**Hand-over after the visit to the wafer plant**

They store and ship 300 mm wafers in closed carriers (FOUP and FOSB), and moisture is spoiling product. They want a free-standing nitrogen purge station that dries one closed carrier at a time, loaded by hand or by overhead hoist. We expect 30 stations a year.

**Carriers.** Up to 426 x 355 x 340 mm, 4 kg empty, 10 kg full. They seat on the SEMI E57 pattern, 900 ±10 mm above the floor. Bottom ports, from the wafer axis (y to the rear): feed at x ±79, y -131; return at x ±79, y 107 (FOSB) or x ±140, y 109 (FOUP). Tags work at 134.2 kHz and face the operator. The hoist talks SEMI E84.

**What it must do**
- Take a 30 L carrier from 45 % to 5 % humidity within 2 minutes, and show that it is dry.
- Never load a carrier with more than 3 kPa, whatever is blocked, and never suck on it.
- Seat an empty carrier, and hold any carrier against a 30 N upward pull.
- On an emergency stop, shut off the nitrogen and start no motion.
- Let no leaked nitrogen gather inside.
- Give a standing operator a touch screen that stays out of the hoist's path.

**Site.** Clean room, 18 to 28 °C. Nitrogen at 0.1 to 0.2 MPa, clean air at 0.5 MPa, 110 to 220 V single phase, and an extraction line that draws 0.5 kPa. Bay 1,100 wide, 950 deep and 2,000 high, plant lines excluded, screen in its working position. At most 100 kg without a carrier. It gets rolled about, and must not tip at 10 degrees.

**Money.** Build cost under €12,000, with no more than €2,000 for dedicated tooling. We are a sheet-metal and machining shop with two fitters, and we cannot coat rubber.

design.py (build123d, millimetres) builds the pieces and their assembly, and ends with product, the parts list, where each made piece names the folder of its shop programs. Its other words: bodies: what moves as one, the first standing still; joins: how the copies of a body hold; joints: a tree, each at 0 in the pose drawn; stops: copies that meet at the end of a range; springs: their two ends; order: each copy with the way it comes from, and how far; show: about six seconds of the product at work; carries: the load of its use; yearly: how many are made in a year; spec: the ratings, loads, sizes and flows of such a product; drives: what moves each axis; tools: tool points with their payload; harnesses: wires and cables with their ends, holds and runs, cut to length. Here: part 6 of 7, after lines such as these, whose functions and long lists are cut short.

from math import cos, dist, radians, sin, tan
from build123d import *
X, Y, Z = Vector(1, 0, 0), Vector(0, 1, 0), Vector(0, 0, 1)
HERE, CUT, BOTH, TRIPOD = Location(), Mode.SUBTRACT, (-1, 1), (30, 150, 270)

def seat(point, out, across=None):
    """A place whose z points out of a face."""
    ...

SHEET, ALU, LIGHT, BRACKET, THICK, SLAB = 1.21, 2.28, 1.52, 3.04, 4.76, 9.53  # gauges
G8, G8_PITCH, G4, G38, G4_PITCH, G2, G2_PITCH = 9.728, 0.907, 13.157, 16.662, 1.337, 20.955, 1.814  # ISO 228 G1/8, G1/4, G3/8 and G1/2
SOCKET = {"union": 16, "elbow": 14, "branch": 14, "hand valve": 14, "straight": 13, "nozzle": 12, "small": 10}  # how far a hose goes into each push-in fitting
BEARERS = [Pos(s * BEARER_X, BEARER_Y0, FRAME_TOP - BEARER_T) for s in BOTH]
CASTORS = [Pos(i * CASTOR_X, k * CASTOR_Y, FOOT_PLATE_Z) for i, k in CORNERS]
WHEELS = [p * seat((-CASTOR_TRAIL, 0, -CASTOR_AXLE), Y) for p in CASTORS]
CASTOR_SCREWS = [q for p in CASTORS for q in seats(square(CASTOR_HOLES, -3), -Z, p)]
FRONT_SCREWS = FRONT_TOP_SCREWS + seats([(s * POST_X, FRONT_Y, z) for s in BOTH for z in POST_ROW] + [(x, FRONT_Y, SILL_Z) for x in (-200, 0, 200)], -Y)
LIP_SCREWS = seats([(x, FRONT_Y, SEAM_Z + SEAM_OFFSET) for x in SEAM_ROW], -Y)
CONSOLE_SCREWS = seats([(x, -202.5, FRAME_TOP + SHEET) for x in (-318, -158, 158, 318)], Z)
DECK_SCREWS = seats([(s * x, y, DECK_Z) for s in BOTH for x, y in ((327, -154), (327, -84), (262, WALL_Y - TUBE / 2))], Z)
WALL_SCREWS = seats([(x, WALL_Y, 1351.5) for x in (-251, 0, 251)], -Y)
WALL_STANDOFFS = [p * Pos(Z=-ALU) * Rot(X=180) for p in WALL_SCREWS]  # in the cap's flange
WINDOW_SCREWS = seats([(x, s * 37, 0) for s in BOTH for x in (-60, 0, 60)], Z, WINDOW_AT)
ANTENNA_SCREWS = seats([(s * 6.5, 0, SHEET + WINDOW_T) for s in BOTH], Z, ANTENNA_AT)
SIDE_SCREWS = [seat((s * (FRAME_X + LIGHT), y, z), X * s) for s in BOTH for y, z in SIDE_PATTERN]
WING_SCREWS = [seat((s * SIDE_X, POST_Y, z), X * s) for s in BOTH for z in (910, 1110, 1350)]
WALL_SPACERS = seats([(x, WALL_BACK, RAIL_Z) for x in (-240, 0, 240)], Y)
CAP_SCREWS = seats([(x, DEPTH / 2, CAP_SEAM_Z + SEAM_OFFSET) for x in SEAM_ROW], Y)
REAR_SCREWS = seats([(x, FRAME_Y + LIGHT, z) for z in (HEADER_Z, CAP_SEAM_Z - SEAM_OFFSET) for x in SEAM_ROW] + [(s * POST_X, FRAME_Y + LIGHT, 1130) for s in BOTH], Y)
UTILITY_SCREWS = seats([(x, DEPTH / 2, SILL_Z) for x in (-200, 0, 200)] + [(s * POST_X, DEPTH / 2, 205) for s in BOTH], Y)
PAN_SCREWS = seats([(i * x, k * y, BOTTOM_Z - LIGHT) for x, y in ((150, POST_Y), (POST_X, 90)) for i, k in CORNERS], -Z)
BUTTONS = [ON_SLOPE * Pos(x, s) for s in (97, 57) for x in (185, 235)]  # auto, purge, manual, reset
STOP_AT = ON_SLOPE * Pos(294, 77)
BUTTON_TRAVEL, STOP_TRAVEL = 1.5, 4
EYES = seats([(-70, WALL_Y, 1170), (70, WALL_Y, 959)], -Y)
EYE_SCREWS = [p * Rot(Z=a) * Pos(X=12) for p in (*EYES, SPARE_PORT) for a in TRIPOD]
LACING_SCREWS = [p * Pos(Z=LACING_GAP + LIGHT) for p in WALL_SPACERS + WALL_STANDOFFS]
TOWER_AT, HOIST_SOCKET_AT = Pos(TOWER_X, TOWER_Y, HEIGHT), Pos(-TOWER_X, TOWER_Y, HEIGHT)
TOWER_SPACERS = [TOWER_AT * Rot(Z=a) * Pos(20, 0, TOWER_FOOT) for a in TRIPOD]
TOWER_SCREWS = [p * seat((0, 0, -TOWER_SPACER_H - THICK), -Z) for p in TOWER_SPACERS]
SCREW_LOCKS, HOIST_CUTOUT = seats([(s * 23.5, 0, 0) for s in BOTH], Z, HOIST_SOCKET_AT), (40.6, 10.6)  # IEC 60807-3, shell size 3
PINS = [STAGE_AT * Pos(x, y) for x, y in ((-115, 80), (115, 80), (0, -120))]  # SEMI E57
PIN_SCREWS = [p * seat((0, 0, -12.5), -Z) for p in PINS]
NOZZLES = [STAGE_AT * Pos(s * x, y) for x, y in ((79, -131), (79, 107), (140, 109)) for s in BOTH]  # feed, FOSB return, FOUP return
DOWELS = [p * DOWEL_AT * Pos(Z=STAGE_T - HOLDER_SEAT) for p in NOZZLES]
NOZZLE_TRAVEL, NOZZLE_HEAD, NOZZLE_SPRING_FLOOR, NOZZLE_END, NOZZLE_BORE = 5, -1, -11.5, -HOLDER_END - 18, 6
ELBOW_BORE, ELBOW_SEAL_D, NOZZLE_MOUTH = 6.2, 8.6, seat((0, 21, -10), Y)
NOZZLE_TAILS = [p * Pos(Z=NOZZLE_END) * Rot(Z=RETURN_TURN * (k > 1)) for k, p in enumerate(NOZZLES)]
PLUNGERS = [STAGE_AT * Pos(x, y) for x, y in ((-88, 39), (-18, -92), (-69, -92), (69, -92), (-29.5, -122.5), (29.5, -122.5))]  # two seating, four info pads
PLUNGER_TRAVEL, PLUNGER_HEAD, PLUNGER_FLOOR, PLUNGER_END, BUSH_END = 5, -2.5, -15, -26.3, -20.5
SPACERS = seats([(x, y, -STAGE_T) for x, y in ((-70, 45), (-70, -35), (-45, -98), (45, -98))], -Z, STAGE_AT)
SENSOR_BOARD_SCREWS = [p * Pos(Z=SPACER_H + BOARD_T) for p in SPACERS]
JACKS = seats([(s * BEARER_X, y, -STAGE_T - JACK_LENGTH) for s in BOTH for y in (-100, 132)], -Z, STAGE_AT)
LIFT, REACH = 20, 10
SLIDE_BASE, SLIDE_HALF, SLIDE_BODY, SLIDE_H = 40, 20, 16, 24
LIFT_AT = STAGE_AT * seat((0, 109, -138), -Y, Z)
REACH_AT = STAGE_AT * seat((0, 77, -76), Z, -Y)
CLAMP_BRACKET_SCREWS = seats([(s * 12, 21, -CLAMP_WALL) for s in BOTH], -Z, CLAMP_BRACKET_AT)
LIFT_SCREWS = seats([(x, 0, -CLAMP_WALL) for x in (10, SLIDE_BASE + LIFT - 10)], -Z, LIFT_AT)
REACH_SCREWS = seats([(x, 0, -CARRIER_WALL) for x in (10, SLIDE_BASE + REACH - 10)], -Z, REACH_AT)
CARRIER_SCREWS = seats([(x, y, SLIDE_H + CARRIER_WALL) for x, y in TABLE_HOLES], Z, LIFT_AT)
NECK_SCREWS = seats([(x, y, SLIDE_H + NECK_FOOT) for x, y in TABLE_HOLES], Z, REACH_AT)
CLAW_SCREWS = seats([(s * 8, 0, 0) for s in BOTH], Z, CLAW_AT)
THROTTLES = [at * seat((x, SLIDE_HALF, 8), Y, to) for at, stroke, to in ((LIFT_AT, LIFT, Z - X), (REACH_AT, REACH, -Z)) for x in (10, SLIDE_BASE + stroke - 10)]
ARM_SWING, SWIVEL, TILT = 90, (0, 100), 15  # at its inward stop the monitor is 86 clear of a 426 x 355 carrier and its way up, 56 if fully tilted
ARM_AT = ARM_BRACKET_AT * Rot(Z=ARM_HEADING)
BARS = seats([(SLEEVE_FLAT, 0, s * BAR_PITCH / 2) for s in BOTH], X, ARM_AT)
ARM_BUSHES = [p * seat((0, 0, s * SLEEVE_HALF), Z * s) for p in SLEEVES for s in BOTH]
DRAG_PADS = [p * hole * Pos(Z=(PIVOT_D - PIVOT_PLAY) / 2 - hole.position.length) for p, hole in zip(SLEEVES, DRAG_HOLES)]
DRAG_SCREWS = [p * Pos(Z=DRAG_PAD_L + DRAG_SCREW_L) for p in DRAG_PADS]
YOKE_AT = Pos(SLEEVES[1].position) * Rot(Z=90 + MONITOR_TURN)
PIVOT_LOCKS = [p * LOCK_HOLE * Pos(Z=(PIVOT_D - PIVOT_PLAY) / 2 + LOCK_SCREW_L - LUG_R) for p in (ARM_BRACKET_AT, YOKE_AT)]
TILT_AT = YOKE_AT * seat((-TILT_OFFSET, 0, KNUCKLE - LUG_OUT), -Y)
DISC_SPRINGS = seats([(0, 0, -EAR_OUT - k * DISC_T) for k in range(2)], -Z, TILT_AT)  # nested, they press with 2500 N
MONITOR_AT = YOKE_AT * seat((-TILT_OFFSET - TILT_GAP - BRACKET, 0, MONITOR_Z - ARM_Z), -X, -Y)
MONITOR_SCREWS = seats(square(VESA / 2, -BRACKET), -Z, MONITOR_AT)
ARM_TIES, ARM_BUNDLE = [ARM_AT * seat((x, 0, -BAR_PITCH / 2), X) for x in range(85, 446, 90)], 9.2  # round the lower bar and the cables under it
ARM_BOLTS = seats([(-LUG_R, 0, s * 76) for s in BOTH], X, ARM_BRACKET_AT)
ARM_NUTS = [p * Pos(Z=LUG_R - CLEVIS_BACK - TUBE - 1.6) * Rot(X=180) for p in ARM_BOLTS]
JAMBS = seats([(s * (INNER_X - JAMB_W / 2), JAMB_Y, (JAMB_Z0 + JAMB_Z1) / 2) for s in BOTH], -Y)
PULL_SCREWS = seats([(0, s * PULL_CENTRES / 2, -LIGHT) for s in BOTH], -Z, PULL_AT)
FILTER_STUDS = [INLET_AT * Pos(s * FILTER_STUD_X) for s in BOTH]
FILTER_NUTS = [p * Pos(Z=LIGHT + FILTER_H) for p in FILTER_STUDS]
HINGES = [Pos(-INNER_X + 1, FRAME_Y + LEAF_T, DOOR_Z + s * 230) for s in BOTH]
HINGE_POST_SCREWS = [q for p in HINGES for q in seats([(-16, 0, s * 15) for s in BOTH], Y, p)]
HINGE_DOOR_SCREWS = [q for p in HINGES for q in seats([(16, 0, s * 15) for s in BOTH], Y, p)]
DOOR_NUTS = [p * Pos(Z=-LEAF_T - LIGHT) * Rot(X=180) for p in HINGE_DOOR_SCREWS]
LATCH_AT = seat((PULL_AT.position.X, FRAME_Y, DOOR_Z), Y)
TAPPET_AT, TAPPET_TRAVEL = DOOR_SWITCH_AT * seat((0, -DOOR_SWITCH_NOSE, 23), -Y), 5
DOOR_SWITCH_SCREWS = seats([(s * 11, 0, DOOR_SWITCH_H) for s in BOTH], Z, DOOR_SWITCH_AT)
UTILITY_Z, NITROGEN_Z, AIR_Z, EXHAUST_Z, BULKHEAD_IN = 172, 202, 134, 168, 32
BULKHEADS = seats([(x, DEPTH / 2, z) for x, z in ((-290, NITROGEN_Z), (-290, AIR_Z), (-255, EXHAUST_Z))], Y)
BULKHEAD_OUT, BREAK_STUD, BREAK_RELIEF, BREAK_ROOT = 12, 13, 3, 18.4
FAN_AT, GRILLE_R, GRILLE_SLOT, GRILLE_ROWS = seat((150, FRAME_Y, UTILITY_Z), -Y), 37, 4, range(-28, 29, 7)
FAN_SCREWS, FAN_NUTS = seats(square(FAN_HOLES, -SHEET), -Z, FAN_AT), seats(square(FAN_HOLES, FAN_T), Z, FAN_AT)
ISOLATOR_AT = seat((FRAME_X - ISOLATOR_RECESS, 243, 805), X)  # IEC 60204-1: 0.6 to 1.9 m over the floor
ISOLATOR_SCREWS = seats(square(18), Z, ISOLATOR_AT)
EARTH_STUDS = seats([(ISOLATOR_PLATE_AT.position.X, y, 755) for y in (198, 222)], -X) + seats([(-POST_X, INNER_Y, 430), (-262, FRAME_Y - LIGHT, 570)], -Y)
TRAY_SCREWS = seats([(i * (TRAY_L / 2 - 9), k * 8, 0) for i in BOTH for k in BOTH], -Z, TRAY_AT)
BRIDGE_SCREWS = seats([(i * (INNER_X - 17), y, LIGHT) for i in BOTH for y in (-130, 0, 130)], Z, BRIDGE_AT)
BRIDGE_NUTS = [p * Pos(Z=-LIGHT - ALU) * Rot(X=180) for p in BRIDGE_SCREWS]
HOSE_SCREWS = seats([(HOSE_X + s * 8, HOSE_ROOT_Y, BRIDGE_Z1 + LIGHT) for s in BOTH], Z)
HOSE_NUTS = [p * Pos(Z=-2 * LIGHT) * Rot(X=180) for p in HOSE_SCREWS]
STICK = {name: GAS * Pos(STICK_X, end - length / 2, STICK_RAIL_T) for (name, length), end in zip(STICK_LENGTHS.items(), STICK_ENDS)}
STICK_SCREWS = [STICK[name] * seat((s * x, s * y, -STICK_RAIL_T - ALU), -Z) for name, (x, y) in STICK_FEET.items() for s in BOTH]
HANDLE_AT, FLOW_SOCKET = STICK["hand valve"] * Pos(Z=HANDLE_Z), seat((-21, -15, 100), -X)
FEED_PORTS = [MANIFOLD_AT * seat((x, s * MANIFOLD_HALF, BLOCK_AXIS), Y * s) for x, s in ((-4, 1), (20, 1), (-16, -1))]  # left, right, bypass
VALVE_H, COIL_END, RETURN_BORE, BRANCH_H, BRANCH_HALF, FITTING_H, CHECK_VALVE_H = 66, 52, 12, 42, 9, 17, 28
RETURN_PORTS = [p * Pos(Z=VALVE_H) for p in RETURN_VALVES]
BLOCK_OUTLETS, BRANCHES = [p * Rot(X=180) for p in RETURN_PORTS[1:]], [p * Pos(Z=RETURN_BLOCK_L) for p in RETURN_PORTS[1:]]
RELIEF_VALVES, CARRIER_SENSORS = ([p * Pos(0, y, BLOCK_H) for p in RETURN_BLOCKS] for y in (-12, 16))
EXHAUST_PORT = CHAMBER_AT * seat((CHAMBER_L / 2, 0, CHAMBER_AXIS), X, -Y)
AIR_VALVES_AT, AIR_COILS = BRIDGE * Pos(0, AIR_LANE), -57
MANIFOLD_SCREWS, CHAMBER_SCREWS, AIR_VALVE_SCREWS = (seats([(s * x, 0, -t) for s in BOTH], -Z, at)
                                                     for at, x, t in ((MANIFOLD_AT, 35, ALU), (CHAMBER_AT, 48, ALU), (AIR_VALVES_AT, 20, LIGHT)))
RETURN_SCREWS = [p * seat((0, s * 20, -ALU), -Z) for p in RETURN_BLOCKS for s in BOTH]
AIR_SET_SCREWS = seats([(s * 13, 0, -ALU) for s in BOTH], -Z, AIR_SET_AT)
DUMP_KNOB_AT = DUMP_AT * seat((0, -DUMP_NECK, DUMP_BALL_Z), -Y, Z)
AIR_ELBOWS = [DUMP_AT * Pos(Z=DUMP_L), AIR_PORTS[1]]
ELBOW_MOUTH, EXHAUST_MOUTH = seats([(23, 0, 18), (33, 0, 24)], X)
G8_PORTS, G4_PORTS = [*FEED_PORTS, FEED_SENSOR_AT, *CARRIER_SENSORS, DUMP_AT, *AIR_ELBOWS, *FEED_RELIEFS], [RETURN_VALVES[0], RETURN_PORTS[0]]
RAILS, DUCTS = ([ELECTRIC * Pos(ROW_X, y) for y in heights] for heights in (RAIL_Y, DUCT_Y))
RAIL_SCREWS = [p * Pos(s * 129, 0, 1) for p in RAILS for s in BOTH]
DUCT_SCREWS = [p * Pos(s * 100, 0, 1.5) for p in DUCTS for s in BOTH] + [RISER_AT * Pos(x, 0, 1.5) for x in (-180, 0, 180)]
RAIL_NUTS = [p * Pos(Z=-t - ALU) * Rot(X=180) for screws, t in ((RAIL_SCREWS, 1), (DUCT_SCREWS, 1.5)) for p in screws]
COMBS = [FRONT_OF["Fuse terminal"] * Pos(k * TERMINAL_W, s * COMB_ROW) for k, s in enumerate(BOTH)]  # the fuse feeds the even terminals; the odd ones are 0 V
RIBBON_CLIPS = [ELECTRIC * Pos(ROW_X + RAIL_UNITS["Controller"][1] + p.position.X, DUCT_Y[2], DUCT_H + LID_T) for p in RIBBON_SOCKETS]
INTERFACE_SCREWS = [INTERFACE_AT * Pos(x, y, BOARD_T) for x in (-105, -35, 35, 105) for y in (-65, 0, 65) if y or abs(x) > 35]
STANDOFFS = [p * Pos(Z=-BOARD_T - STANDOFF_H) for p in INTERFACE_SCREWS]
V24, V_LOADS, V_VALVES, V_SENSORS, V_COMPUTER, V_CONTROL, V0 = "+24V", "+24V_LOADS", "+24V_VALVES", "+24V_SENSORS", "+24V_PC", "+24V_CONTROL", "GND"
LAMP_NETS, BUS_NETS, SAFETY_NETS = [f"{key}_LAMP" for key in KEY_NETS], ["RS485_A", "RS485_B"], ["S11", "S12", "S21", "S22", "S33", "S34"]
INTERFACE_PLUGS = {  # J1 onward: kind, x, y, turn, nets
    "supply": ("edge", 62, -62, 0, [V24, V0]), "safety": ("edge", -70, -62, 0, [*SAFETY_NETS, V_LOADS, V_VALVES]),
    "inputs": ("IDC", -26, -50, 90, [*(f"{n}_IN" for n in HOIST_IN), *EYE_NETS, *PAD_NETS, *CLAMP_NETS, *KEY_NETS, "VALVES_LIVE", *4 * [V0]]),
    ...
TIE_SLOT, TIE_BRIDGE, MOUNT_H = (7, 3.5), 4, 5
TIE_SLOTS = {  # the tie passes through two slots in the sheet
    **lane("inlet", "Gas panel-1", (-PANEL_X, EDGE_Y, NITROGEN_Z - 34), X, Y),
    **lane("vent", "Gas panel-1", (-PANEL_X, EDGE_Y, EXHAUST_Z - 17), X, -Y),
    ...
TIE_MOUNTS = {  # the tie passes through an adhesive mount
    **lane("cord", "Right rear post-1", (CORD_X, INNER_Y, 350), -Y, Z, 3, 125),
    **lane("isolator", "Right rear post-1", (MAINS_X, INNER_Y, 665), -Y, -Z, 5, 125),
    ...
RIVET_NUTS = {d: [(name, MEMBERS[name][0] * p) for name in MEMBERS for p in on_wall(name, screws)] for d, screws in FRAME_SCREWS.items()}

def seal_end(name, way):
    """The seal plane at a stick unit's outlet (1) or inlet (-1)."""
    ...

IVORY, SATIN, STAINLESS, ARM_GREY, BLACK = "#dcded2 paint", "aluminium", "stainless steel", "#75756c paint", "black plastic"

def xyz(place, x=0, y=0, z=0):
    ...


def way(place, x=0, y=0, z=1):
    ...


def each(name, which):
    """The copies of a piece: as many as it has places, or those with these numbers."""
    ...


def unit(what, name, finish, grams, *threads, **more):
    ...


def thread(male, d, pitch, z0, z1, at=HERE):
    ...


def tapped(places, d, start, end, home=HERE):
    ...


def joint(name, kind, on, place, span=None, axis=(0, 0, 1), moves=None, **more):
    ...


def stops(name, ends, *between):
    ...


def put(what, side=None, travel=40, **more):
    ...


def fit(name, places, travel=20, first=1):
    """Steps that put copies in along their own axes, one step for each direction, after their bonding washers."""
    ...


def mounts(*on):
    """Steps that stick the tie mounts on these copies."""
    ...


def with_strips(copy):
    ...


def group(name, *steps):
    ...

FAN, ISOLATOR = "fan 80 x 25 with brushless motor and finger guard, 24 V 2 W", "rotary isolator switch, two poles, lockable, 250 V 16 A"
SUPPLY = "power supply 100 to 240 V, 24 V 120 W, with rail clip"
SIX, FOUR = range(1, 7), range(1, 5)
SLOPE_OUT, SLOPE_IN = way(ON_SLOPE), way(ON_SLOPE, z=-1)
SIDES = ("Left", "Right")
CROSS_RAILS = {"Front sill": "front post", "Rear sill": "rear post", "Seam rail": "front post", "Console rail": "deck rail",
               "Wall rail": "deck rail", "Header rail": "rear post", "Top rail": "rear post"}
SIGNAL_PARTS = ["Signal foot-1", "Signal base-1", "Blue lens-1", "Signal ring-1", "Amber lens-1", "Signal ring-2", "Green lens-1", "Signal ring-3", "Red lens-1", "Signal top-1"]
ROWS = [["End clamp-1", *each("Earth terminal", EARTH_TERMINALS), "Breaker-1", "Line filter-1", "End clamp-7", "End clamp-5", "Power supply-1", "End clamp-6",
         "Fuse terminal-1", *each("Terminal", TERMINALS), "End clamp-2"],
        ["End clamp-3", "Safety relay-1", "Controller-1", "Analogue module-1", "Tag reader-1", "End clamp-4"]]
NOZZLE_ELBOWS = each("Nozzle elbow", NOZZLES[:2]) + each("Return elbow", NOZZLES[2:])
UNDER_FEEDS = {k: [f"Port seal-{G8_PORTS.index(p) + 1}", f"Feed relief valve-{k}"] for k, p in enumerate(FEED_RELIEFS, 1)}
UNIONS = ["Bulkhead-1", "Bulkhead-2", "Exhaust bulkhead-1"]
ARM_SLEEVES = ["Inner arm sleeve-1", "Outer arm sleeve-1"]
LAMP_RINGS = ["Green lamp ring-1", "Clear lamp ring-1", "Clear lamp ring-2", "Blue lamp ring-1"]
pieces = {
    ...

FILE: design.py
    **unit("low-pressure solenoid valve 2/2 normally closed, 12 mm orifice, G3/8 with two swivel nipples, 24 V 5 W", "Return valve", STAINLESS, 340,
           thread(True, G38, G4_PITCH, 0, -8), thread(True, G38, G4_PITCH, VALVE_H, VALVE_H + 8)),
    **unit("low-pressure relief valve G3/8, opens at 0.4 kPa, passes 50 L/min at 0.6 kPa", "Relief valve", SATIN, 55, thread(True, G38, G4_PITCH, 0, -8)),
    **unit("pressure sensor 0 to 50 kPa, proof 500 kPa, G1/8, 316L, 24 V 0.5 W", "Pressure sensor", STAINLESS, 45, thread(True, G8, G8_PITCH, 0, -6.5)),
    **unit("low-pressure sensor -2.5 to 2.5 kPa, proof 50 kPa, G1/8, 24 V 0.5 W", "Carrier sensor", STAINLESS, 45, thread(True, G8, G8_PITCH, 0, -6.5)),
    **unit("humidity probe 0 to 100%, M12x1, 24 V 0.5 W", "Humidity sensor", STAINLESS, 60, thread(True, 12, 1, 0, -6.5)),
    **unit("oxygen sensor 0 to 25%, M16x1, 24 V 2 W", "Oxygen sensor", STAINLESS, 120, thread(True, 16, 1, 0, -6.5)),

    **unit(FAN, "Fan frame", BLACK, 55), **unit(FAN, "Fan rotor", BLACK, 30),
    **unit(ISOLATOR, "Isolator", "yellow plastic", 110, *tapped(ISOLATOR_SCREWS, 4, BRACKET, 12, ISOLATOR_AT)), **unit(ISOLATOR, "Isolator knob", "red plastic", 15),
    **unit("D-sub 25 panel socket, SEMI E84", "Hoist socket", "zinc steel", 15, *tapped(SCREW_LOCKS, 3, SHEET, SHEET + 6, HOIST_SOCKET_AT)),
    **unit("RJ45 panel coupler, 22 mm", "Network socket", BLACK, 20, thread(True, 22, 1, 0, -16)),
    **unit("self-adhesive cable tie mount 19 x 19", "Tie mount", "white plastic", 0.8, material="PA6"),
    **unit("cable tie 3.6 x 150", "Arm tie", BLACK, 0.7, material="PA6", flexible=True),
    **unit("self-adhesive flat cable clip, 34 wide", "Ribbon clip", "white plastic", 2, material="PA6"),
    **unit("top-hat rail 35 x 7.5, 270 long", "DIN rail", "zinc steel", 90),
    **unit("slotted wiring duct 25 x 40, 270 long", "Duct", "grey plastic", 50, material="PVC"), **unit("duct lid 25, 270 long", "Duct lid", "grey plastic", 20, material="PVC"),
    **unit("slotted wiring duct 25 x 40, 445 long", "Riser duct", "grey plastic", 85, material="PVC"), **unit("duct lid 25, 445 long", "Riser lid", "grey plastic", 33, material="PVC"),
    **unit("earth terminal 2.5 mm2 with rail clip", "Earth terminal", "#9ac12c plastic", 11), **unit("terminal 2.5 mm2 with rail clip", "Terminal", "grey plastic", 8),
    **unit("fuse terminal 2.5 mm2 with a 5 x 20 fuse T 1.6 A, with rail clip", "Fuse terminal", BLACK, 13),
    **unit("plug-in jumper comb, four poles, every second terminal", "Jumper comb", "red plastic", 3), **unit("end clamp with rail clip", "End clamp", "grey plastic", 7),
    **unit("circuit breaker, two poles, 230 V C6, with rail clip", "Breaker", "white plastic", 220),
    **unit("line filter 250 V 6 A in a moulded case with rail clip", "Line filter", "#3f6f4a plastic", 200),
    **unit(SUPPLY, "Power supply", SATIN, 580), **unit(SUPPLY, "Supply terminals", "green plastic", 10),
    **unit("two-channel safety relay, 24 V 2 W, two guided contacts in series for 3 A, with rail clip", "Safety relay", "yellow plastic", 200),
    **unit("programmable controller, 24 inputs, 24 sourcing outputs, Ethernet, RS-485, 24 V 8 W, with rail clip", "Controller", "dark grey plastic", 420),
    **unit("analogue module, 6 inputs, 2 outputs, 24 V 2 W, with rail clip", "Analogue module", "dark grey plastic", 200),
    **unit("RFID reader 134.2 kHz, RS-485, 24 V 3 W, with rail clip", "Tag reader", "light grey plastic", 170),
}

bodies = {
    "cabinet": ["Left front post-1"],
    "clamp lift": ["Lift table-1", "Clamp carrier-1", "Reach cylinder-1", "Reach sensor-1", *each("Carrier screw", FOUR),
                   *each("Reach cylinder screw", (1, 2)), *each("Speed controller", (3, 4))],
    "clamp reach": ["Reach table-1", "Claw neck-1", "Claw-1", *each("Neck screw", FOUR), *each("Claw screw", (1, 2))],
    **{f"nozzle {k}": [f"Nozzle {n}-{k}" for n in ("stem", "pad", "clip")] + [f"Elbow seal-{k}", elbow, *UNDER_FEEDS.get(k, ())] for k, elbow in enumerate(NOZZLE_ELBOWS, 1)},
    **{f"plunger {k}": [f"Plunger-{k}", f"Plunger clip-{k}"] for k in SIX},
    **{f"button {k}": [f"Button cap-{k}"] for k in FOUR},
    "emergency stop": ["Emergency stop button-1"],
    "arm": ARM_SLEEVES + [f"{n}-{k}" for n in ("Arm bar", "Drag pad", "Drag screw") for k in (1, 2)] + each("Arm bush", FOUR) + each("Arm tie", ARM_TIES),
    "yoke": ["Monitor yoke-1", "Pivot pin-2", "Pivot set screw-2", "Pivot washer-2", "Lock nut-4"],
    "monitor": ["Monitor plate-1", "Touch computer-1", "Screen-1", "Tilt bolt-1", "Lock nut-5", *each("Tilt ear", (1, 2)), *each("Friction washer", (1, 2)),
                *each("Disc spring", DISC_SPRINGS), *each("Monitor screw", FOUR)],
    "door": ["Door-1", "Latch housing-1", "Panel nut-3", "Door pull-1", "Earth stud-1", *each("Toothed washer", (4, 8)), "Earth nut-4", *each("Pull screw", PULL_SCREWS),
             *each("Door leaf", HINGES), *each("Door leaf screw", FOUR), *each("Door clinch nut", FOUR),
             "Filter mat-1", "Filter frame-1", *each("Filter stud", FILTER_STUDS), *each("Filter nut", FILTER_NUTS)],
    "latch": ["Latch knob-1", "Latch cam-1", "Cam screw-1"],
    "isolator": ["Isolator knob-1"], "hand valve": ["Valve handle-1"], "dump valve": ["Dump knob-1"], "door switch": ["Switch tappet-1"], "fan": ["Fan rotor-1"],
    **{f"castor {k}": [f"Castor fork-{k}"] for k in FOUR}, **{f"wheel {k}": [f"Castor wheel-{k}"] for k in FOUR},
}

joins = [
    *[[a, b, "weld"] for k, s in enumerate(SIDES, 1) for a, b in (
        (f"{s} front post-1", f"{s} sill-1"), (f"{s} rear post-1", f"{s} sill-1"), (f"{s} front post-1", f"Knee-{k}"), (f"Knee-{k}", f"{s} deck rail-1"),
        (f"{s} deck rail-1", f"{s} rear post-1"), (f"Foot plate-{k}", f"{s} sill-1"), (f"Foot plate-{k + 2}", f"{s} sill-1"),
        (f"Foot plate-{k}", "Front sill-1"), (f"Foot plate-{k + 2}", "Rear sill-1"), (f"Bearer-{k}", "Console rail-1"), (f"Bearer-{k}", "Wall rail-1"),
        (f"Hood cheek-{k}", "Console-1"), (f"{s} wing shell-1", f"{s} wing side-1"), (f"Tilt ear-{k}", "Monitor plate-1"),  # TIG, ground flush where seen
        *((f"Arm bar-{k}", sleeve) for sleeve in ARM_SLEEVES), (f"Post sleeve-{k}", "Right rear post-1"),
        (f"Door jamb-{k}", f"{s} rear post-1"), (f"Weld stud-{k}", "Isolator plate-1"))],
    *[[f"{rail}-1", f"{s} {to}-1", "weld"] for rail, to in CROSS_RAILS.items() for s in SIDES],
    *[[f"M{d} rivet nut-{k}", f"{member}-1", "crimp"] for d, nuts in RIVET_NUTS.items() for k, (member, _) in enumerate(nuts, 1)],
    ["Latch keeper-1", "Right rear post-1", "weld"], ["Tower bracket-1", "Right rear post-1", "weld"], ["Tower bracket-1", "Top rail-1", "weld"],
    ["Door lintel-1", "Header rail-1", "weld"], ["Weld stud-3", "Left rear post-1", "weld"],
    ["Isolator plate-1", "Right rear post-1", "weld"], ["Isolator plate-1", "Right deck rail-1", "weld"],
    ["Screen-1", "Touch computer-1", "glue"],
    ["Feed line-1", "Weld gland-1", "weld"], ["Feed line-1", "Feed manifold-1", "weld"],  # orbital, under argon
    *[[nut, sheet, "press"] for sheet, nuts in (
        ("Left wing shell-1", [*each("Shell clinch nut", (1, 2)), "Wing clinch nut-1"]), ("Right wing shell-1", [*each("Shell clinch nut", (3, 4)), "Wing clinch nut-2"]),
        ("Door-1", [*each("Door clinch nut", DOOR_NUTS), *each("Filter stud", FILTER_STUDS), "Earth stud-1"]),
        ("Tower cap-1", each("Wall standoff", WALL_STANDOFFS)),
        ("Lacing shelf-1", each("Tray clinch nut", (1, 2))), ("Lacing shelf-2", each("Tray clinch nut", (3, 4))), ("Cable bridge-1", each("Flange clinch nut", HOSE_NUTS)),
        ("Fuse terminal-1", ["Jumper comb-1"]), ("Terminal-1", ["Jumper comb-2"]),  # each comb plugs into the sprung sockets of four terminals
        ("Gas panel-1", each("Bridge clinch nut", (1, 2, 3))),
        ("Electric panel-1", each("Bridge clinch nut", (4, 5, 6)) + each("Rail clinch nut", RAIL_NUTS) + each("Standoff", STANDOFFS))) for nut in nuts],
    *[j for k in SIX for j in (*([bush, f"Nozzle holder-{k}", "press"] for bush in each("Nozzle bush", (2 * k - 1, 2 * k))), [f"Nozzle pad-{k}", f"Nozzle stem-{k}", "snap"],
                               [f"Plunger bush-{k}", "Stage plate-1", "press"], [f"Holder dowel-{k}", "Stage plate-1", "press"],
                               [f"Slot sensor-{k}", "Sensor board-1", "solder"])],
    *[[f"Arm bush-{k}", ARM_SLEEVES[(k - 1) // 2], "press"] for k in FOUR],
    *[[n, f"DIN rail-{k}", "clamp"] for k, row in enumerate(ROWS, 1) for n in row],  # by their own sprung clips
    *[[f"Tie mount-{k}", on, "glue"] for k, (on, _) in enumerate(TIE_MOUNTS.values(), 1)], *[[tie, "Arm bar-1", "tie"] for tie in each("Arm tie", ARM_TIES)],
    *[[clip, "Duct lid-3", "glue"] for clip in each("Ribbon clip", RIBBON_CLIPS)],
    *[["Door seal-1", on, "glue"] for on in (*each("Door jamb", JAMBS), "Door lintel-1", "Utility panel-1")],
    *[[f"Duct lid-{k}", f"Duct-{k}", "snap"] for k in (1, 2, 3)], ["Riser lid-1", "Riser duct-1", "snap"], ["Grommet-1", "Right wing side-1", "snap"],
]

joints = [
    joint("clamp lift", "slide", "cabinet", LIFT_AT * Pos(30, 0, SLIDE_BODY), [0, LIFT], (1, 0, 0)),
    joint("clamp reach", "slide", "clamp lift", REACH_AT * Pos(25, 0, SLIDE_BODY), [0, REACH], (1, 0, 0), after={"clamp lift": LIFT}),
    *[joint(f"nozzle {k}", "slide", "cabinet", p, [0, NOZZLE_TRAVEL], (0, 0, -1), holds_by="load") for k, p in enumerate(NOZZLES, 1)],
    *[joint(f"plunger {k}", "slide", "cabinet", p, [0, PLUNGER_TRAVEL], (0, 0, -1), holds_by="load") for k, p in enumerate(PLUNGERS, 1)],
    *[joint(f"button {k}", "slide", "cabinet", p, [0, BUTTON_TRAVEL], (0, 0, -1), holds_by=[f"Button cap-{k}", f"Button body-{k}"]) for k, p in enumerate(BUTTONS, 1)],
    joint("emergency stop", "slide", "cabinet", STOP_AT, [0, STOP_TRAVEL], (0, 0, -1), holds_by=["Emergency stop button-1", "Emergency stop body-1"]),
    joint("arm swing", "hinge", "cabinet", ARM_AT, [0, ARM_SWING], moves="arm", holds_by=["Drag pad-1", "Pivot pin-1"]),
    joint("monitor swivel", "hinge", "arm", YOKE_AT, list(SWIVEL), moves="yoke", holds_by=["Drag pad-2", "Pivot pin-2"]),
    joint("monitor tilt", "hinge", "yoke", TILT_AT, [-TILT, TILT], moves="monitor", holds_by=["Friction washer-1", "Monitor yoke-1"]),
    joint("door", "hinge", "cabinet", HINGES[0], [0, 180], after={"latch": 90}, holds_by="hand"),
    joint("latch", "hinge", "door", LATCH_AT, [0, 90], holds_by=["Latch knob-1", "Latch housing-1"]),
    joint("isolator", "hinge", "cabinet", ISOLATOR_AT, [0, 90], holds_by=["Isolator knob-1", "Isolator-1"]),
    joint("hand valve", "hinge", "cabinet", HANDLE_AT, [0, 90], holds_by=["Valve handle-1", "Hand valve-1"]),
    joint("dump valve", "hinge", "cabinet", DUMP_KNOB_AT, [0, 90], holds_by=["Dump knob-1", "Dump valve-1"]),
    joint("door switch", "slide", "cabinet", TAPPET_AT, [0, TAPPET_TRAVEL], after={"latch": 90, "door": 90}, holds_by=["Switch tappet-1", "Door switch-1"]),
    joint("fan", "hinge", "cabinet", FAN_AT),
    *[joint(f"castor {k}", "hinge", "cabinet", p, holds_by="hand") for k, p in enumerate(CASTORS, 1)],  # they swivel freely
    *[joint(f"wheel {k}", "hinge", f"castor {k}", p) for k, p in enumerate(WHEELS, 1)],
]

end_stops = [
    *stops("clamp lift", (0, LIFT), "Lift table-1", "Lift cylinder-1"), *stops("clamp reach", (0, REACH), "Reach table-1", "Reach cylinder-1"),
    *[s for k in SIX for s in stops(f"nozzle {k}", [0], f"Nozzle clip-{k}", f"Nozzle holder-{k}") + stops(f"nozzle {k}", [NOZZLE_TRAVEL], f"Nozzle stem-{k}", f"Nozzle holder-{k}")],
    *[s for k in SIX for s in stops(f"plunger {k}", [0], f"Plunger clip-{k}", f"Plunger bush-{k}") + stops(f"plunger {k}", [PLUNGER_TRAVEL], f"Plunger-{k}", f"Plunger bush-{k}")],
    *[s for k in FOUR for s in stops(f"button {k}", (0, BUTTON_TRAVEL), f"Button cap-{k}", f"Button body-{k}")],
    *stops("emergency stop", (0, STOP_TRAVEL), "Emergency stop button-1", "Emergency stop body-1"),
    *stops("arm swing", (0, ARM_SWING), ARM_SLEEVES[0], "Arm bracket-1"), *stops("monitor swivel", SWIVEL, ARM_SLEEVES[1], "Monitor yoke-1"),
    *stops("monitor tilt", (-TILT, TILT), "Monitor plate-1", "Monitor yoke-1"),
    *stops("door", [0], "Door-1", "Latch keeper-1"), *stops("door", [180], "Door leaf-1", "Post leaf-1"), *stops("latch", (0, 90), "Latch knob-1", "Latch housing-1"),
    *stops("isolator", (0, 90), "Isolator knob-1", "Isolator-1"), *stops("hand valve", (0, 90), "Valve handle-1", "Hand valve-1"),
    *stops("dump valve", (0, 90), "Dump knob-1", "Dump valve-1"), *stops("door switch", (0, TAPPET_TRAVEL), "Switch tappet-1", "Door switch-1"),
]

frame_steps = [
    put("Left front post-1"), *[put(f"{n}-1", X) for n in ("Left sill", "Left rear post", "Knee", "Left deck rail", *CROSS_RAILS)],
    *[put(n, X) for n in ("Right front post-1", "Right rear post-1", "Right sill-1", "Knee-2", "Right deck rail-1")],
    put(each("Bearer", BEARERS), Z), put(each("Foot plate", FOUR), -Z), put("Tower bracket-1", -Y), put(each("Post sleeve", ARM_BOLTS), X, 45),
    put([*each("Door jamb", JAMBS), "Door lintel-1"], Y, 60), put("Latch keeper-1", Y, 60), put("Isolator plate-1", X), *fit("Weld stud", EARTH_STUDS[:3]),
    *[s for d, nuts in RIVET_NUTS.items() for s in fit(f"M{d} rivet nut", [p for _, p in nuts], 40)],
    put("Base pan-1", -Z), *fit("Pan screw", PAN_SCREWS),
    *[put([f"Castor {n}-{k}" for n in ("plate", "fork", "wheel")], -Z) for k in FOUR], *fit("Castor screw", CASTOR_SCREWS),
    *[s for k in FOUR for s in (group(f"foot {k}", put(f"Levelling foot-{k}"), put(f"Anchor plate-{k}", -Z), put(f"Anchor screw-{k}", -Z), put(f"Foot nut-{k}", Z, 50)),
                                put(f"@foot {k}", -Z))],
    *[s for k in FOUR for s in (group(f"jack {k}", put(f"Jack post-{k}"), put(f"Jack nut-{k}", Z)), put(f"@jack {k}", -Z))],
    *mounts("Base pan-1", "Rear sill-1", "Right sill-1", "Right rear post-1", "Console rail-1", "Wall rail-1"),
]

gas_steps = [
    group("feed", put("Weld gland-1"), put("Seal nut-1", Z, 50), put("Feed line-1", Z), put("Feed manifold-1", -Y),
          *fit("Port seal", G8_PORTS[:4]), *fit("Check valve", FEED_PORTS[:2]), put("Hose fitting-1", -Z), put("Pressure sensor-1", -Y)),
    group("stick", put(["Hand valve-1", "Valve handle-1"]),
          *[s for k, n in enumerate(("Regulator-1", "Shut-off valve-1", "Flow controller-1", "Gas filter-1", "@feed"), 1) for s in (put(f"Seal gasket-{k}", Z), put(n, Z))]),
    group("chamber", put("Sensor chamber-1"), put("Exhaust seal-1", Y), put("Exhaust fitting-1", Y),
          put(["Small probe seal-1", "Large probe seal-1"], X), put("Oxygen sensor-1", X), put("Humidity sensor-1", X),
          *[put(names, Z) for names in (each("Return seal", (1, 2)), each("Return valve", (1, 2)), each("Return seal", (3, 4)), each("Return block", (1, 2)),
                                        each("Return seal", (5, 6)), each("Branch fitting", (1, 2)), "Bypass seal-1", "Bypass valve-1", "Bypass seal-2", "Bypass fitting-1")],
          *fit("Return seal", RELIEF_VALVES, first=7), *fit("Relief valve", RELIEF_VALVES), *fit("Port seal", CARRIER_SENSORS, first=5), *fit("Carrier sensor", CARRIER_SENSORS)),
    group("air set", put(["Air regulator-1", "Filter bowl-1"]), put("Port seal-7", Y), put(["Dump valve-1", "Dump knob-1"], Y),
          *fit("Port seal", AIR_ELBOWS, first=8), *fit("Air elbow", AIR_ELBOWS)),
    group("gas panel", put("Gas panel-1"), *fit("Bridge clinch nut", BRIDGE_NUTS[:3]), put("Stick rail-1", X), put("@stick", X),
          *fit("Stick washer", STICK_SCREWS + MANIFOLD_SCREWS), *fit("Stick screw", STICK_SCREWS, 25), *fit("Manifold screw", MANIFOLD_SCREWS),
          put("@chamber", X), *fit("Block screw", CHAMBER_SCREWS), *fit("Return block screw", RETURN_SCREWS),
          put("@air set", X), *fit("Regulator screw", AIR_SET_SCREWS)),
    *[group(f"shelf {k}", put(f"Lacing shelf-{k}"), put(each("Tray clinch nut", (2 * k - 1, 2 * k)), Z)) for k in (1, 2)],
    put("@gas panel", path=[[35, 0, 0], [0, 0, 820]]), put("@shelf 1", Z, 60),
    *[put(names, path=[[160, 0, 0], [0, 0, 1400]]) for names in ("M5 bonding washer-1", each("Inner panel screw", FOUR))],
]

electric_steps = [
    *[group(f"row {k}", put(f"DIN rail-{k}"), *[put(with_strips(n), -Y, 300) for n in row]) for k, row in enumerate(ROWS, 1)],  # they snap on from the front
    group("electric panel", put("Electric panel-1"), *fit("Rail clinch nut", RAIL_NUTS), *fit("Bridge clinch nut", BRIDGE_NUTS[3:], first=4), put(each("Standoff", STANDOFFS), X),
          put([*each("Duct", DUCTS), "Riser duct-1"], -X), *fit("Duct screw", DUCT_SCREWS), put("@row 1", -X), put("@row 2", -X), *fit("Rail screw", RAIL_SCREWS),
          *fit("Jumper comb", COMBS), put("Interface board-1", -X), *fit("Interface screw", INTERFACE_SCREWS)),
    put("@electric panel", path=[[-35, 0, 0], [0, 0, 820]]), put("@shelf 2", Z, 60),
    *[put(names, path=[[-160, 0, 0], [0, 0, 1400]]) for names in ("M5 bonding washer-2", each("Inner panel screw", range(5, 9)))],
    put("Stage tray-1", path=[[0, 0, -15], [0, 450, 0]]), put(each("Tray screw", TRAY_SCREWS), path=[[0, 0, -15], [0, 450, 0]]),
    group("bridge", put("Cable bridge-1"), *fit("Flange clinch nut", HOSE_NUTS), *mounts("Cable bridge-1"), put("Air valves-1", Y), *fit("Block screw", AIR_VALVE_SCREWS, first=3),
          put("Hose bracket-1", Z), *fit("Hose bracket screw", HOSE_SCREWS)),
    put("@bridge", path=[[0, -10, 0], [0, 0, -40], [0, -200, 0]]), *fit("Bridge screw", BRIDGE_SCREWS),
]

shield_steps = [
    put("Deck-1", Z), *fit("Deck screw", DECK_SCREWS),
    group("back wall", put("Back wall-1"), put(each("Sensor mount", EYES), Y), put("Blanking cap-1", Y), *fit("Mount screw", EYE_SCREWS),
          put(each("Presence sensor", EYES), Y), put(each("Sensor nut", EYES), Y)),
    put("@back wall", path=[[0, 10, 0], [0, 0, 560]]), *fit("Wall spacer", WALL_SPACERS),
    put("Lacing frame-1", path=[[0, 1, 0], [0, 0, -6], [0, 39, 0], [-45, 0, 0], [0, 0, 560]]), *fit("Lacing screw", LACING_SCREWS[:3]),
    *[s for k, side, out in zip((1, 2), SIDES, (-X, X)) for s in (
        group(f"{side} wing", put(f"{side} wing shell-1"), put(each("Shell clinch nut", (2 * k - 1, 2 * k)), Z), put(f"Wing clinch nut-{k}", -Y), put(f"{side} wing side-1", out)),
        put(f"@{side} wing", out, 60))],
    *[put(each("Shell bolt", ks), path=[[0, 0, -50], [60 * s, 0, 0]]) for s, ks in zip(BOTH, ((1, 2), (3, 4)))], *fit("Upper side screw", WING_SCREWS), put("Grommet-1", X),
    put("Arm bracket-1", X), *fit("Arm bolt", ARM_BOLTS, 70), *fit("Washer", ARM_NUTS), *fit("Lock nut", ARM_NUTS),
    group("cap", put("Tower cap-1"), put(each("Wall standoff", WALL_STANDOFFS), -Y), put("Hoist socket-1", -Z), *fit("Screw lock", SCREW_LOCKS)),
    put("@cap", Z), *fit("Top screw", CAP_SCREWS), *fit("Wall screw", WALL_SCREWS),
    put(each("Lacing screw", LACING_SCREWS)[3:], path=[[0, 20, 0], [0, 0, -100], [0, 150, 0]]),
    *[put(f"Wing top screw-{k}", path=[[0, 30, 0], [0, 0, -60], [-60 * s, 0, 0], [0, 150, 0]]) for k, s in enumerate(BOTH, 1)],
    *fit("Signal spacer", TOWER_SPACERS), put(SIGNAL_PARTS, Z), put(each("Signal screw", TOWER_SCREWS), path=[[0, 0, -80], [-60, 0, 0], [0, 150, 0]]),
]

stage_steps = [
    *[group(f"nozzle {k}", put(f"Nozzle holder-{k}"), put(f"Nozzle bush-{2 * k - 1}", Z), put(f"Nozzle bush-{2 * k}", -Z)) for k in SIX],
    group("clamp", put(["Lift cylinder-1", "Lift table-1", "Lift sensor-1"]), put("Clamp bracket-1", Y), *fit("Lift cylinder screw", LIFT_SCREWS),
          put("Clamp carrier-1", -Y), *fit("Carrier screw", CARRIER_SCREWS), put(["Reach cylinder-1", "Reach table-1", "Reach sensor-1"], Z), *fit("Reach cylinder screw", REACH_SCREWS),
          put("Claw neck-1", Z), *fit("Neck screw", NECK_SCREWS), put("Claw-1", Z), *fit("Claw screw", CLAW_SCREWS), *fit("Speed controller", THROTTLES)),
    group("sensor board", put("Sensor board-1"), put(each("Slot sensor", SIX), Z)),
    group("stage", put("Stage plate-1"), *fit("Holder dowel", DOWELS), *fit("Locating pin", PINS), *fit("Pin screw", PIN_SCREWS),
          *[put(each(n, SIX), Z) for n in ("Plunger bush", "Plunger spring", "Plunger")], put(each("Bush clip", SIX), -X, 18), put(each("Plunger clip", SIX), -X, 8),
          *[put(f"@nozzle {k}", Z, 50) for k in SIX], put(each("Holder nut", SIX), -Z), *[put(each(n, SIX), Z, 70) for n in ("Nozzle spring", "Nozzle stem")],
          put(each("Nozzle clip", SIX), -X, 16), put(each("Elbow seal", SIX), -Z), put(NOZZLE_ELBOWS, -Z), *[put(list(both), -Z) for both in zip(*UNDER_FEEDS.values())],
          put(each("Nozzle pad", SIX), Z),
          *fit("Board spacer", SPACERS), put("@sensor board", -Z), *fit("Sensor board screw", SENSOR_BOARD_SCREWS),
          put("@clamp", -Z, 70), *fit("Bracket screw", CLAMP_BRACKET_SCREWS)),
    put("@stage", Z, 150), put(each("Stage screw", JACKS), path=[[0, 0, -200], [0, 600, 0]]),
]

console_steps = [
    group("console", put("Console-1"), put("Hood cheek-1", Z, 130), put("Hood cheek-2", Z, 130), put("Antenna window-1", -Z), *fit("Window screw", WINDOW_SCREWS),
          put("Antenna-1", -Z), *fit("Antenna screw", ANTENNA_SCREWS),
          *[put([f"Button body-{k}", f"Button cap-{k}", ring], SLOPE_OUT) for k, ring in enumerate(LAMP_RINGS, 1)], put(each("Button nut", FOUR), SLOPE_IN),
          put(["Emergency stop body-1", "Emergency stop button-1"], SLOPE_OUT, 50), put("Panel nut-1", SLOPE_IN, 50)),
    put("@console", SLOPE_OUT, 90), *fit("Lip screw", LIP_SCREWS), *fit("Console screw", CONSOLE_SCREWS),
]

ALONG_ARM, TO_VIEWER = way(ARM_AT, 1, 0, 0), way(MONITOR_AT)
arm_steps = [
    group("arm", put(ARM_SLEEVES[0]), put(each("Arm bar", BARS), ALONG_ARM), put(ARM_SLEEVES[1], ALONG_ARM), *fit("Arm bush", ARM_BUSHES)),
    put("@arm", X, 60), put("Pivot pin-1", Z, 140), put("Pivot washer-1", -Z), put("Lock nut-3", -Z),
    put("Monitor yoke-1", TO_VIEWER, 60), put("Pivot pin-2", Z, 140), put("Pivot washer-2", -Z), put("Lock nut-4", -Z),
    *fit("Pivot set screw", PIVOT_LOCKS), *fit("Drag pad", DRAG_PADS), *fit("Drag screw", DRAG_SCREWS),
    group("monitor plate", put("Monitor plate-1"), put(each("Tilt ear", (1, 2)), way(MONITOR_AT, z=-1))),
    put("Friction washer-1", way(TILT_AT)), put("Friction washer-2", way(TILT_AT, z=-1)), put("@monitor plate", TO_VIEWER),
    put("Tilt bolt-1", way(TILT_AT), 55), *[put(copy, way(TILT_AT, z=-1)) for copy in (*each("Disc spring", DISC_SPRINGS), "Lock nut-5")],
    put(["Touch computer-1", "Screen-1"], TO_VIEWER), *fit("Monitor screw", MONITOR_SCREWS), put(each("Arm tie", ARM_TIES), in_place="tied"),  # closed after the cables
]

def earthing(k):
    """Washers and nut of an earth stud; they come off again for the ring terminal"""
    return [put(copy, way(EARTH_STUDS[k - 1]), 20) for copy in (*each("Toothed washer", (k, k + len(EARTH_STUDS))), f"Earth nut-{k}")]


closing_steps = [
    *earthing(1), *earthing(2), *earthing(3), put("Isolator-1", -X), *fit("Isolator screw", ISOLATOR_SCREWS), put("Isolator knob-1", X),
    group("utilities", put("Utility panel-1"), put(UNIONS, Y), put(["Bulkhead nut-1", "Bulkhead nut-2", "Exhaust nut-1"], -Y), put("Air break-1", Y),
          put("Cable gland-1", Y), put("Gland nut-1", -Y), put("Network socket-1", Y), put("Panel nut-2", -Y), put(["Fan frame-1", "Fan rotor-1"], -Y), *fit("Fan screw", FAN_SCREWS, 40), *fit("Fan nut", FAN_NUTS)),
    put("@utilities", Y, 80), *fit("Utility screw", UTILITY_SCREWS), put(["Door switch-1", "Switch tappet-1"], -Z), *fit("Switch screw", DOOR_SWITCH_SCREWS, 45),
    *[put(names, path=[[-150, 0, 0], [0, 0, 100], [0, 700, 0]]) for names in ([*each("Duct lid", DUCTS), "Riser lid-1"], each("Ribbon clip", RIBBON_CLIPS))],
    put("Door seal-1", Y),
    group("door", put("Door-1"), *fit("Door clinch nut", DOOR_NUTS), put("Earth stud-1", Y), *earthing(4),
          put(each("Filter stud", FILTER_STUDS), Y), put("Filter mat-1", -Y), put("Filter frame-1", -Y), *fit("Filter nut", FILTER_NUTS),
          put(["Latch housing-1", "Latch knob-1"], Y), put("Panel nut-3", -Y), put("Door pull-1", Y), *fit("Pull screw", PULL_SCREWS)),
    put("@door", Y, 60),
    *[put([f"Post leaf-{k}", f"Door leaf-{k}"], Y) for k in (1, 2)], *fit("Post leaf screw", HINGE_POST_SCREWS), *fit("Door leaf screw", HINGE_DOOR_SCREWS),
    put("Latch cam-1", -Y), put("Cam screw-1", -Y),
    put("Rear cover-1", Y), *fit("Rear screw", REAR_SCREWS), put("Left side panel-1", -X), put("Right side panel-1", X), *fit("Side screw", SIDE_SCREWS),
    put("Front panel-1", -Y), *fit("Front screw", FRONT_SCREWS),
]


# ================================================================ hoses and wiring; only the monitor's cables, the mains cord and the nitrogen hose show
def end(on, by, place, z=0, **more):
    return {"on": on, "by": by, "at": xyz(place, z=z), "out": way(place), **more}


def plug(name, board="Interface board-1", plugs=INTERFACE_PLUGS, **more):
    return {"board": board, "ref": f"J{list(plugs).index(name) + 1}", **more}


def lug(on, place, out, **more):
    return {"on": on, "by": "ring M5", "at": xyz(place), "out": list(out), "row": way(place), **more}


def plant(at, out):
    return {"by": "open", "at": at, "out": out}


TIES = TIE_SLOTS | {name: (f"Tie mount-{k}", p * Pos(Z=MOUNT_H)) for k, (name, (_, p)) in enumerate(TIE_MOUNTS.items(), 1)}


def ties(name, first, last):
    step = 1 if first <= last else -1
    return [f"{name} {k}" for k in range(first, last + step, step)]


def tied(name, *bundles):
    """The ties of a lane as holds, each round a bundle of the diameter given."""
    return {tie: {"tie": TIES[tie][0], "at": xyz(TIES[tie][1], z=d / 2), "along": way(TIES[tie][1], 1, 0, 0)} for tie, d in zip(ties(name, 1, len(bundles)), bundles)}


def breakout(at, along):
    return {"at": at, "along": list(along)}


def nets_of(name):
    return [net for net in INTERFACE_PLUGS[name][4] if net]


def colours(nets):
    others = iter(2 * ("black", "white", "grey", "pink", "violet", "orange", "red", "yellow", "green"))
    return ["brown" if net.startswith(V24) else "blue" if net == V0 else next(others) for net in nets]


def leads(a, b, nets, size, amps, first=1):
    """Single wires from a's pins, first onward, to b's."""
    return [[net, f"{a}.{first + k}", f"{b}.{k + 1}", f"{size} {colour}", amps] for k, (net, colour) in enumerate(zip(nets, colours(nets)))]


def cable(kind, d, a, b, nets=(), amps=0.1, pins=None):
    cores = [[net, str(k + 1), str(pins[k] if pins else k + 1), colour, amps] for k, (net, colour) in enumerate(zip(nets, colours(nets)))]
    return {"kind": kind, "d": d, "from": a, "to": b, **({"cores": cores} if cores else {})}


def harness(name, after, ends, holds, runs, wires=(), cables=()):
    """Puts the free lengths between the stops of each run. Along a lane it lies straight; a dressed run is as long as its way."""
    lengths = iter(CUT_LENGTHS.get(name, ()))

    def free(a, b):
        straight = a in holds and isinstance(b, str) and b in holds and a.split()[:-1] == b.split()[:-1]
        return round(dist(holds[a]["at"], holds[b]["at"]), 2) if straight else next(lengths, 0)

    def cut(via, by_hand=False):
        return [item for a, b in zip(via, via[1:]) for item in ((a, 0 if by_hand else free(a, b)) if isinstance(a, str) else (a,))] + via[-1:]

    return {"name": name, "after": after, "ends": ends, "holds": holds, "wires": list(wires), "cables": list(cables),
            "runs": [run | {"via": cut(run["via"], "dressed" in run)} if isinstance(run, dict) else cut(run) for run in runs]}


def dressed(*via, duct=None, **more):
    return {"via": list(via), "dressed": True, **({"in": duct} if duct else {}), **more}


def hose(name, kind, d, after, a, b, *via):
    lanes = dict(stop.rsplit(" ", 1) for stop in via if isinstance(stop, str))
    holds = {tie: hold for key, last in lanes.items() for tie, hold in tied(key, *[d] * int(last)).items()}
    return harness(name, after, {"a": a, "b": b}, holds, [["a", *via, "b"]], cables=[cable(kind, d, "a", "b")])


def pushed_in(on, mouth, kind):
    """A hose's end on the floor of its socket."""
    return end(on, "fitting", mouth, -SOCKET[kind])


def nozzle_end(k):
    return pushed_in(NOZZLE_ELBOWS[k - 1], NOZZLE_TAILS[k - 1] * NOZZLE_MOUTH, "nozzle")


def branch_end(k, side):
    return pushed_in(f"Branch fitting-{k}", BRANCHES[k - 1] * Pos(BRANCH_HALF * side, 0, BRANCH_H), "branch")


def bulkhead_end(k):
    return pushed_in(UNIONS[k - 1], BULKHEADS[k - 1] * seat((0, 0, -BULKHEAD_IN), -Z), "union")


def clamp_ends(k, x, y):
    return pushed_in("Air valves-1", AIR_VALVES_AT * Pos(x, y, 54), "small"), pushed_in(f"Speed controller-{k}", THROTTLES[k - 1] * seat((17, 0, 9), X), "small")


PFA6, PFA8, PU4, PU8 = ("white PFA hose 6x4", 6), ("white PFA hose 8x6", 8), ("blue PU hose 4x2.5", 4), ("blue PU hose 8x5", 8)
# The air break keeps the plant's suction off the return, so at any flow the carrier stands over the room by the return's loss: 0.9 kPa at the full 50 L/min,
# of which the sensors on the return blocks read 0.3. With a return valve or the exhaust shut, the block's relief valve holds the carrier to 1.2 kPa;
# with the carrier's outlets or their hoses shut, those of the feeds hold it to 2.5 kPa. All vent into the fan's draught until the controller stops the feed.
RETURN_HOSE, EXHAUST_HOSE = ("white PU hose 10x7.5", 10), ("white PU hose 16x12", 16)
RETURNS = {3: (1, -1), 4: (1, 1), 5: (2, -1), 6: (2, 1)}  # nozzle: its Y fitting and the side of it
ELECTRICS_SET, BRIDGE_SET, STAGE_SET, CONSOLE_SET, PANEL_SET = "Interface screw-10", "Bridge screw-6", "Stage screw-4", "Console screw-4", "Switch screw-2"

CUT_LENGTHS = {  # of each springy stretch that bends, in the order of the runs; a hose's includes what goes into its sockets
    "Nitrogen supply": (866,), "Nitrogen inlet": (170, 112), "Feeds": (104, 147, 123, 142), "Returns": (132, 80, 109, 119, 140, 132, 137, 137, 140, 138, 141),
    "Bypass": (236,), "Exhaust": (174, 165, 143), "Air inlet": (163, 149), "Clamp air": (114, 108, 107), "Lift": (100, 130, 90, 140), "Reach out": (260,),
    "Reach back": (225,), "Panel": (100,), "Mains cord": (1325, 270, 25, 215), "Door bond": (220,), "Controller inputs": (95, 95), "Controller outputs": (95, 95),
    "Probes": (140, 80, 200, 180, 175, 205, 235), "Lift sensor": (125,), "Reach sensor": (150,), "Console": (83, 104, 77, 99, 70), "Antenna": (118, 134, 111),
    "Shield": (135, 45, 90, 90, 125, 61, 110), "Monitor": (260, 255, 328, 100, 109, 88), "Utilities": (85, 115, 109, 140, 115),
}

hoses = [  # the plant's air line ends at its bulkhead, its exhaust line at the air break
    hose("Nitrogen supply", *PFA8, "Front screw-13", pushed_in("Bulkhead-1", BULKHEADS[0] * Pos(Z=BULKHEAD_OUT), "union"), plant([-790, 730, 4], [0, -1, 0]),
         [-320, 415, 150], [-450, 435, 15], [-640, 466, 4], [-755, 593, 4]),
    hose("Nitrogen inlet", *PFA8, PANEL_SET, bulkhead_end(1), pushed_in("Hand valve-1", STICK["hand valve"] * seal_end("hand valve", -1), "hand valve"), "inlet 1"),
    harness("Feeds", STAGE_SET,  # heat-set to their bends, so that they don't pull on the sprung nozzles
            {**{f"port {k}": pushed_in(f"Check valve-{k}", FEED_PORTS[k - 1] * Pos(Z=CHECK_VALVE_H), "straight") for k in (1, 2)}, **{f"nozzle {k}": nozzle_end(k) for k in (1, 2)}},
            tied("feeds", 13, 13, 7, 7), [["port 1", *ties("feeds", 1, 4), [50, -85, 820], "nozzle 2"], ["port 2", "feeds 1"], ["feeds 2", [-105, -85, 820], "nozzle 1"]],
            cables=[cable(*PFA6, f"port {k}", f"nozzle {k}") for k in (1, 2)]),
    harness("Returns", STAGE_SET,  # heat-set like the feeds; before that each pushes its nozzle aside with 1.5 N
            {**{f"nozzle {k}": nozzle_end(k) for k in RETURNS}, **{f"valve {k}": branch_end(*branch) for k, branch in RETURNS.items()}},
            tied("returns", 10, 20, 20, 21.6, 24.2) | tied("shelf", 24.2) | tied("drop", 24.2) | tied("to valves", 24.2, 24.2),
            [["nozzle 6", *ties("returns", 1, 5), "shelf 1", "drop 1", *ties("to valves", 1, 2)], ["nozzle 4", "returns 2"], ["nozzle 3", "returns 4"], ["nozzle 5", "returns 5"],
             *[[f"to valves {valve}", f"valve {k}"] for k, (valve, _) in RETURNS.items()]],
            cables=[cable(*RETURN_HOSE, f"nozzle {k}", f"valve {k}") for k in RETURNS]),
    # The bypass flushes the probes with 10 L/min at 0.6 kPa, at which the check valves keep the feeds shut.
    hose("Bypass", *PFA6, STAGE_SET, *(pushed_in(on, p * Pos(Z=FITTING_H), "straight") for on, p in (("Hose fitting-1", FEED_PORTS[2]), ("Bypass fitting-1", RETURN_PORTS[0])))),
    hose("Exhaust", *EXHAUST_HOSE, PANEL_SET, bulkhead_end(3), pushed_in("Exhaust fitting-1", EXHAUST_PORT * EXHAUST_MOUTH, "elbow"), "vent 1", "exhaust 1"),
    hose("Air inlet", *PU8, PANEL_SET, bulkhead_end(2), pushed_in("Air elbow-1", AIR_ELBOWS[0] * ELBOW_MOUTH, "elbow"), *ties("air in", 1, 2)),
    hose("Clamp air", *PU8, BRIDGE_SET, pushed_in("Air elbow-2", AIR_ELBOWS[1] * ELBOW_MOUTH, "elbow"), pushed_in("Air valves-1", AIR_VALVES_AT * seat((42, 0, 11), X), "straight"),
         *ties("air up", 1, 3), *ties("air", 1, 2)),
    harness("Lift", STAGE_SET, dict(zip(("valve 1", "port 1", "valve 2", "port 2"), clamp_ends(1, 8, -6) + clamp_ends(2, 8, 10))), tied("lift", 8),
            [run for k in (1, 2) for run in ([f"valve {k}", "lift 1"], ["lift 1", f"port {k}"])], cables=[cable(*PU4, f"valve {k}", f"port {k}") for k in (1, 2)]),
    hose("Reach out", *PU4, STAGE_SET, *clamp_ends(3, -8, -6), [22, -5, 705]), hose("Reach back", *PU4, STAGE_SET, *clamp_ends(4, -8, 10), [22, -30, 715]),
]

# Supplies and loads:
#   220 V, 0.7 A: cord, gland, isolator, C6 breaker, line filter, and the 24 V 5 A supply (Panel).
#   Earth: the cord's stud on the frame; from a second stud the earth terminals and their rail, filter and supply (Panel); from a third the door (Door bond);
#     through the bonding washers each sheet of the skin and both inner panels.
#   Safety relay: both channels pass the emergency stop (Console) and the door switch (Shield); the reset button restarts it. It breaks only the valves' 24 V:
#     the nitrogen stops and the clamp stays as it is, while controller, computer, probes, tower and fan run on.
#   24 V, 1.05 A through the 1.6 A fuse terminal, which also guards the ribbons and the probes' cables:
#     controller 8 W, safety relay 2 W, analogue module 2 W, tag reader 3 W and its antenna (Antenna); RS-485 joins controller and tag reader.
#   24 V, 2.7 A to the interface board, which two ribbons join to the controller. Its fuses feed:
#     2 A: touch computer 30 W (Monitor, with its network cable);
#     1.5 A: through the safety relay four gas valves 5 W and two clamp valves 0.8 W (Valves); tower 4 W (Shield, Tower); buttons and lamps 1.6 W (Console);
#       fan 2 W (Utilities, with the plant's network cable);
#     1 A: sensor board (Stage) and through it both stroke sensors; presence sensors and the hoist's transceiver (Shield).
#   Analogue module, 24 V 0.4 A: flow controller with set point and reading, three pressures, humidity and oxygen (Probes).

# The panel's harness lies in the riser and the three ducts, and a drop leaves through a slot for each shoulder.
SHOULDERS = {  # end: unit, copy, side, and the pole of each pin
    "earth": ("Earth terminal", 1, -1, {"in": 1, "filter": 2, "supply": 3}),
    "breaker in": ("Breaker", 1, 1, {"L": 1, "N": 2}), "breaker out": ("Breaker", 1, -1, {"L": 1, "N": 2}),
    "filter in": ("Line filter", 1, 1, {"L": 1, "N": 2}), "filter out": ("Line filter", 1, -1, {"L": 1, "N": 2, "PE": 3}),
    "supply in": ("Power supply", 1, -1, {"PE": 1, "N": 2, "L": 3}), "supply out": ("Power supply", 2, 1, {"P1": 1, "P2": 2, "M1": 3, "M2": 4}),
    "terminals 1": ("Fuse terminal", 1, 1, {"fuse": 1, "M1": 2, "P2": 3, "M2": 4}), "terminals 2": ("Terminal", 4, 1, {"P1": 4, "M1": 5, "P2": 6, "M2": 7}),
    "relay power": ("Safety relay", 1, -1, {"A1": 3, "A2": 4, "13": 5, "14": 6}), "relay loops": ("Safety relay", 1, 1, dict(zip(SAFETY_NETS, range(2, 8)))),
    "controller": ("Controller", 1, -1, {"P": 3, "M": 4}), "controller bus": ("Controller", 1, 1, {"A": 8, "B": 9}),
    "analogue": ("Analogue module", 1, -1, {"P": 2, "M": 3}), "reader": ("Tag reader", 1, -1, {"P": 5, "M": 6}), "reader bus": ("Tag reader", 1, 1, {"A": 3, "B": 4}),
}
BRANCH = 17  # a drop leaves the bundle so far before its slot
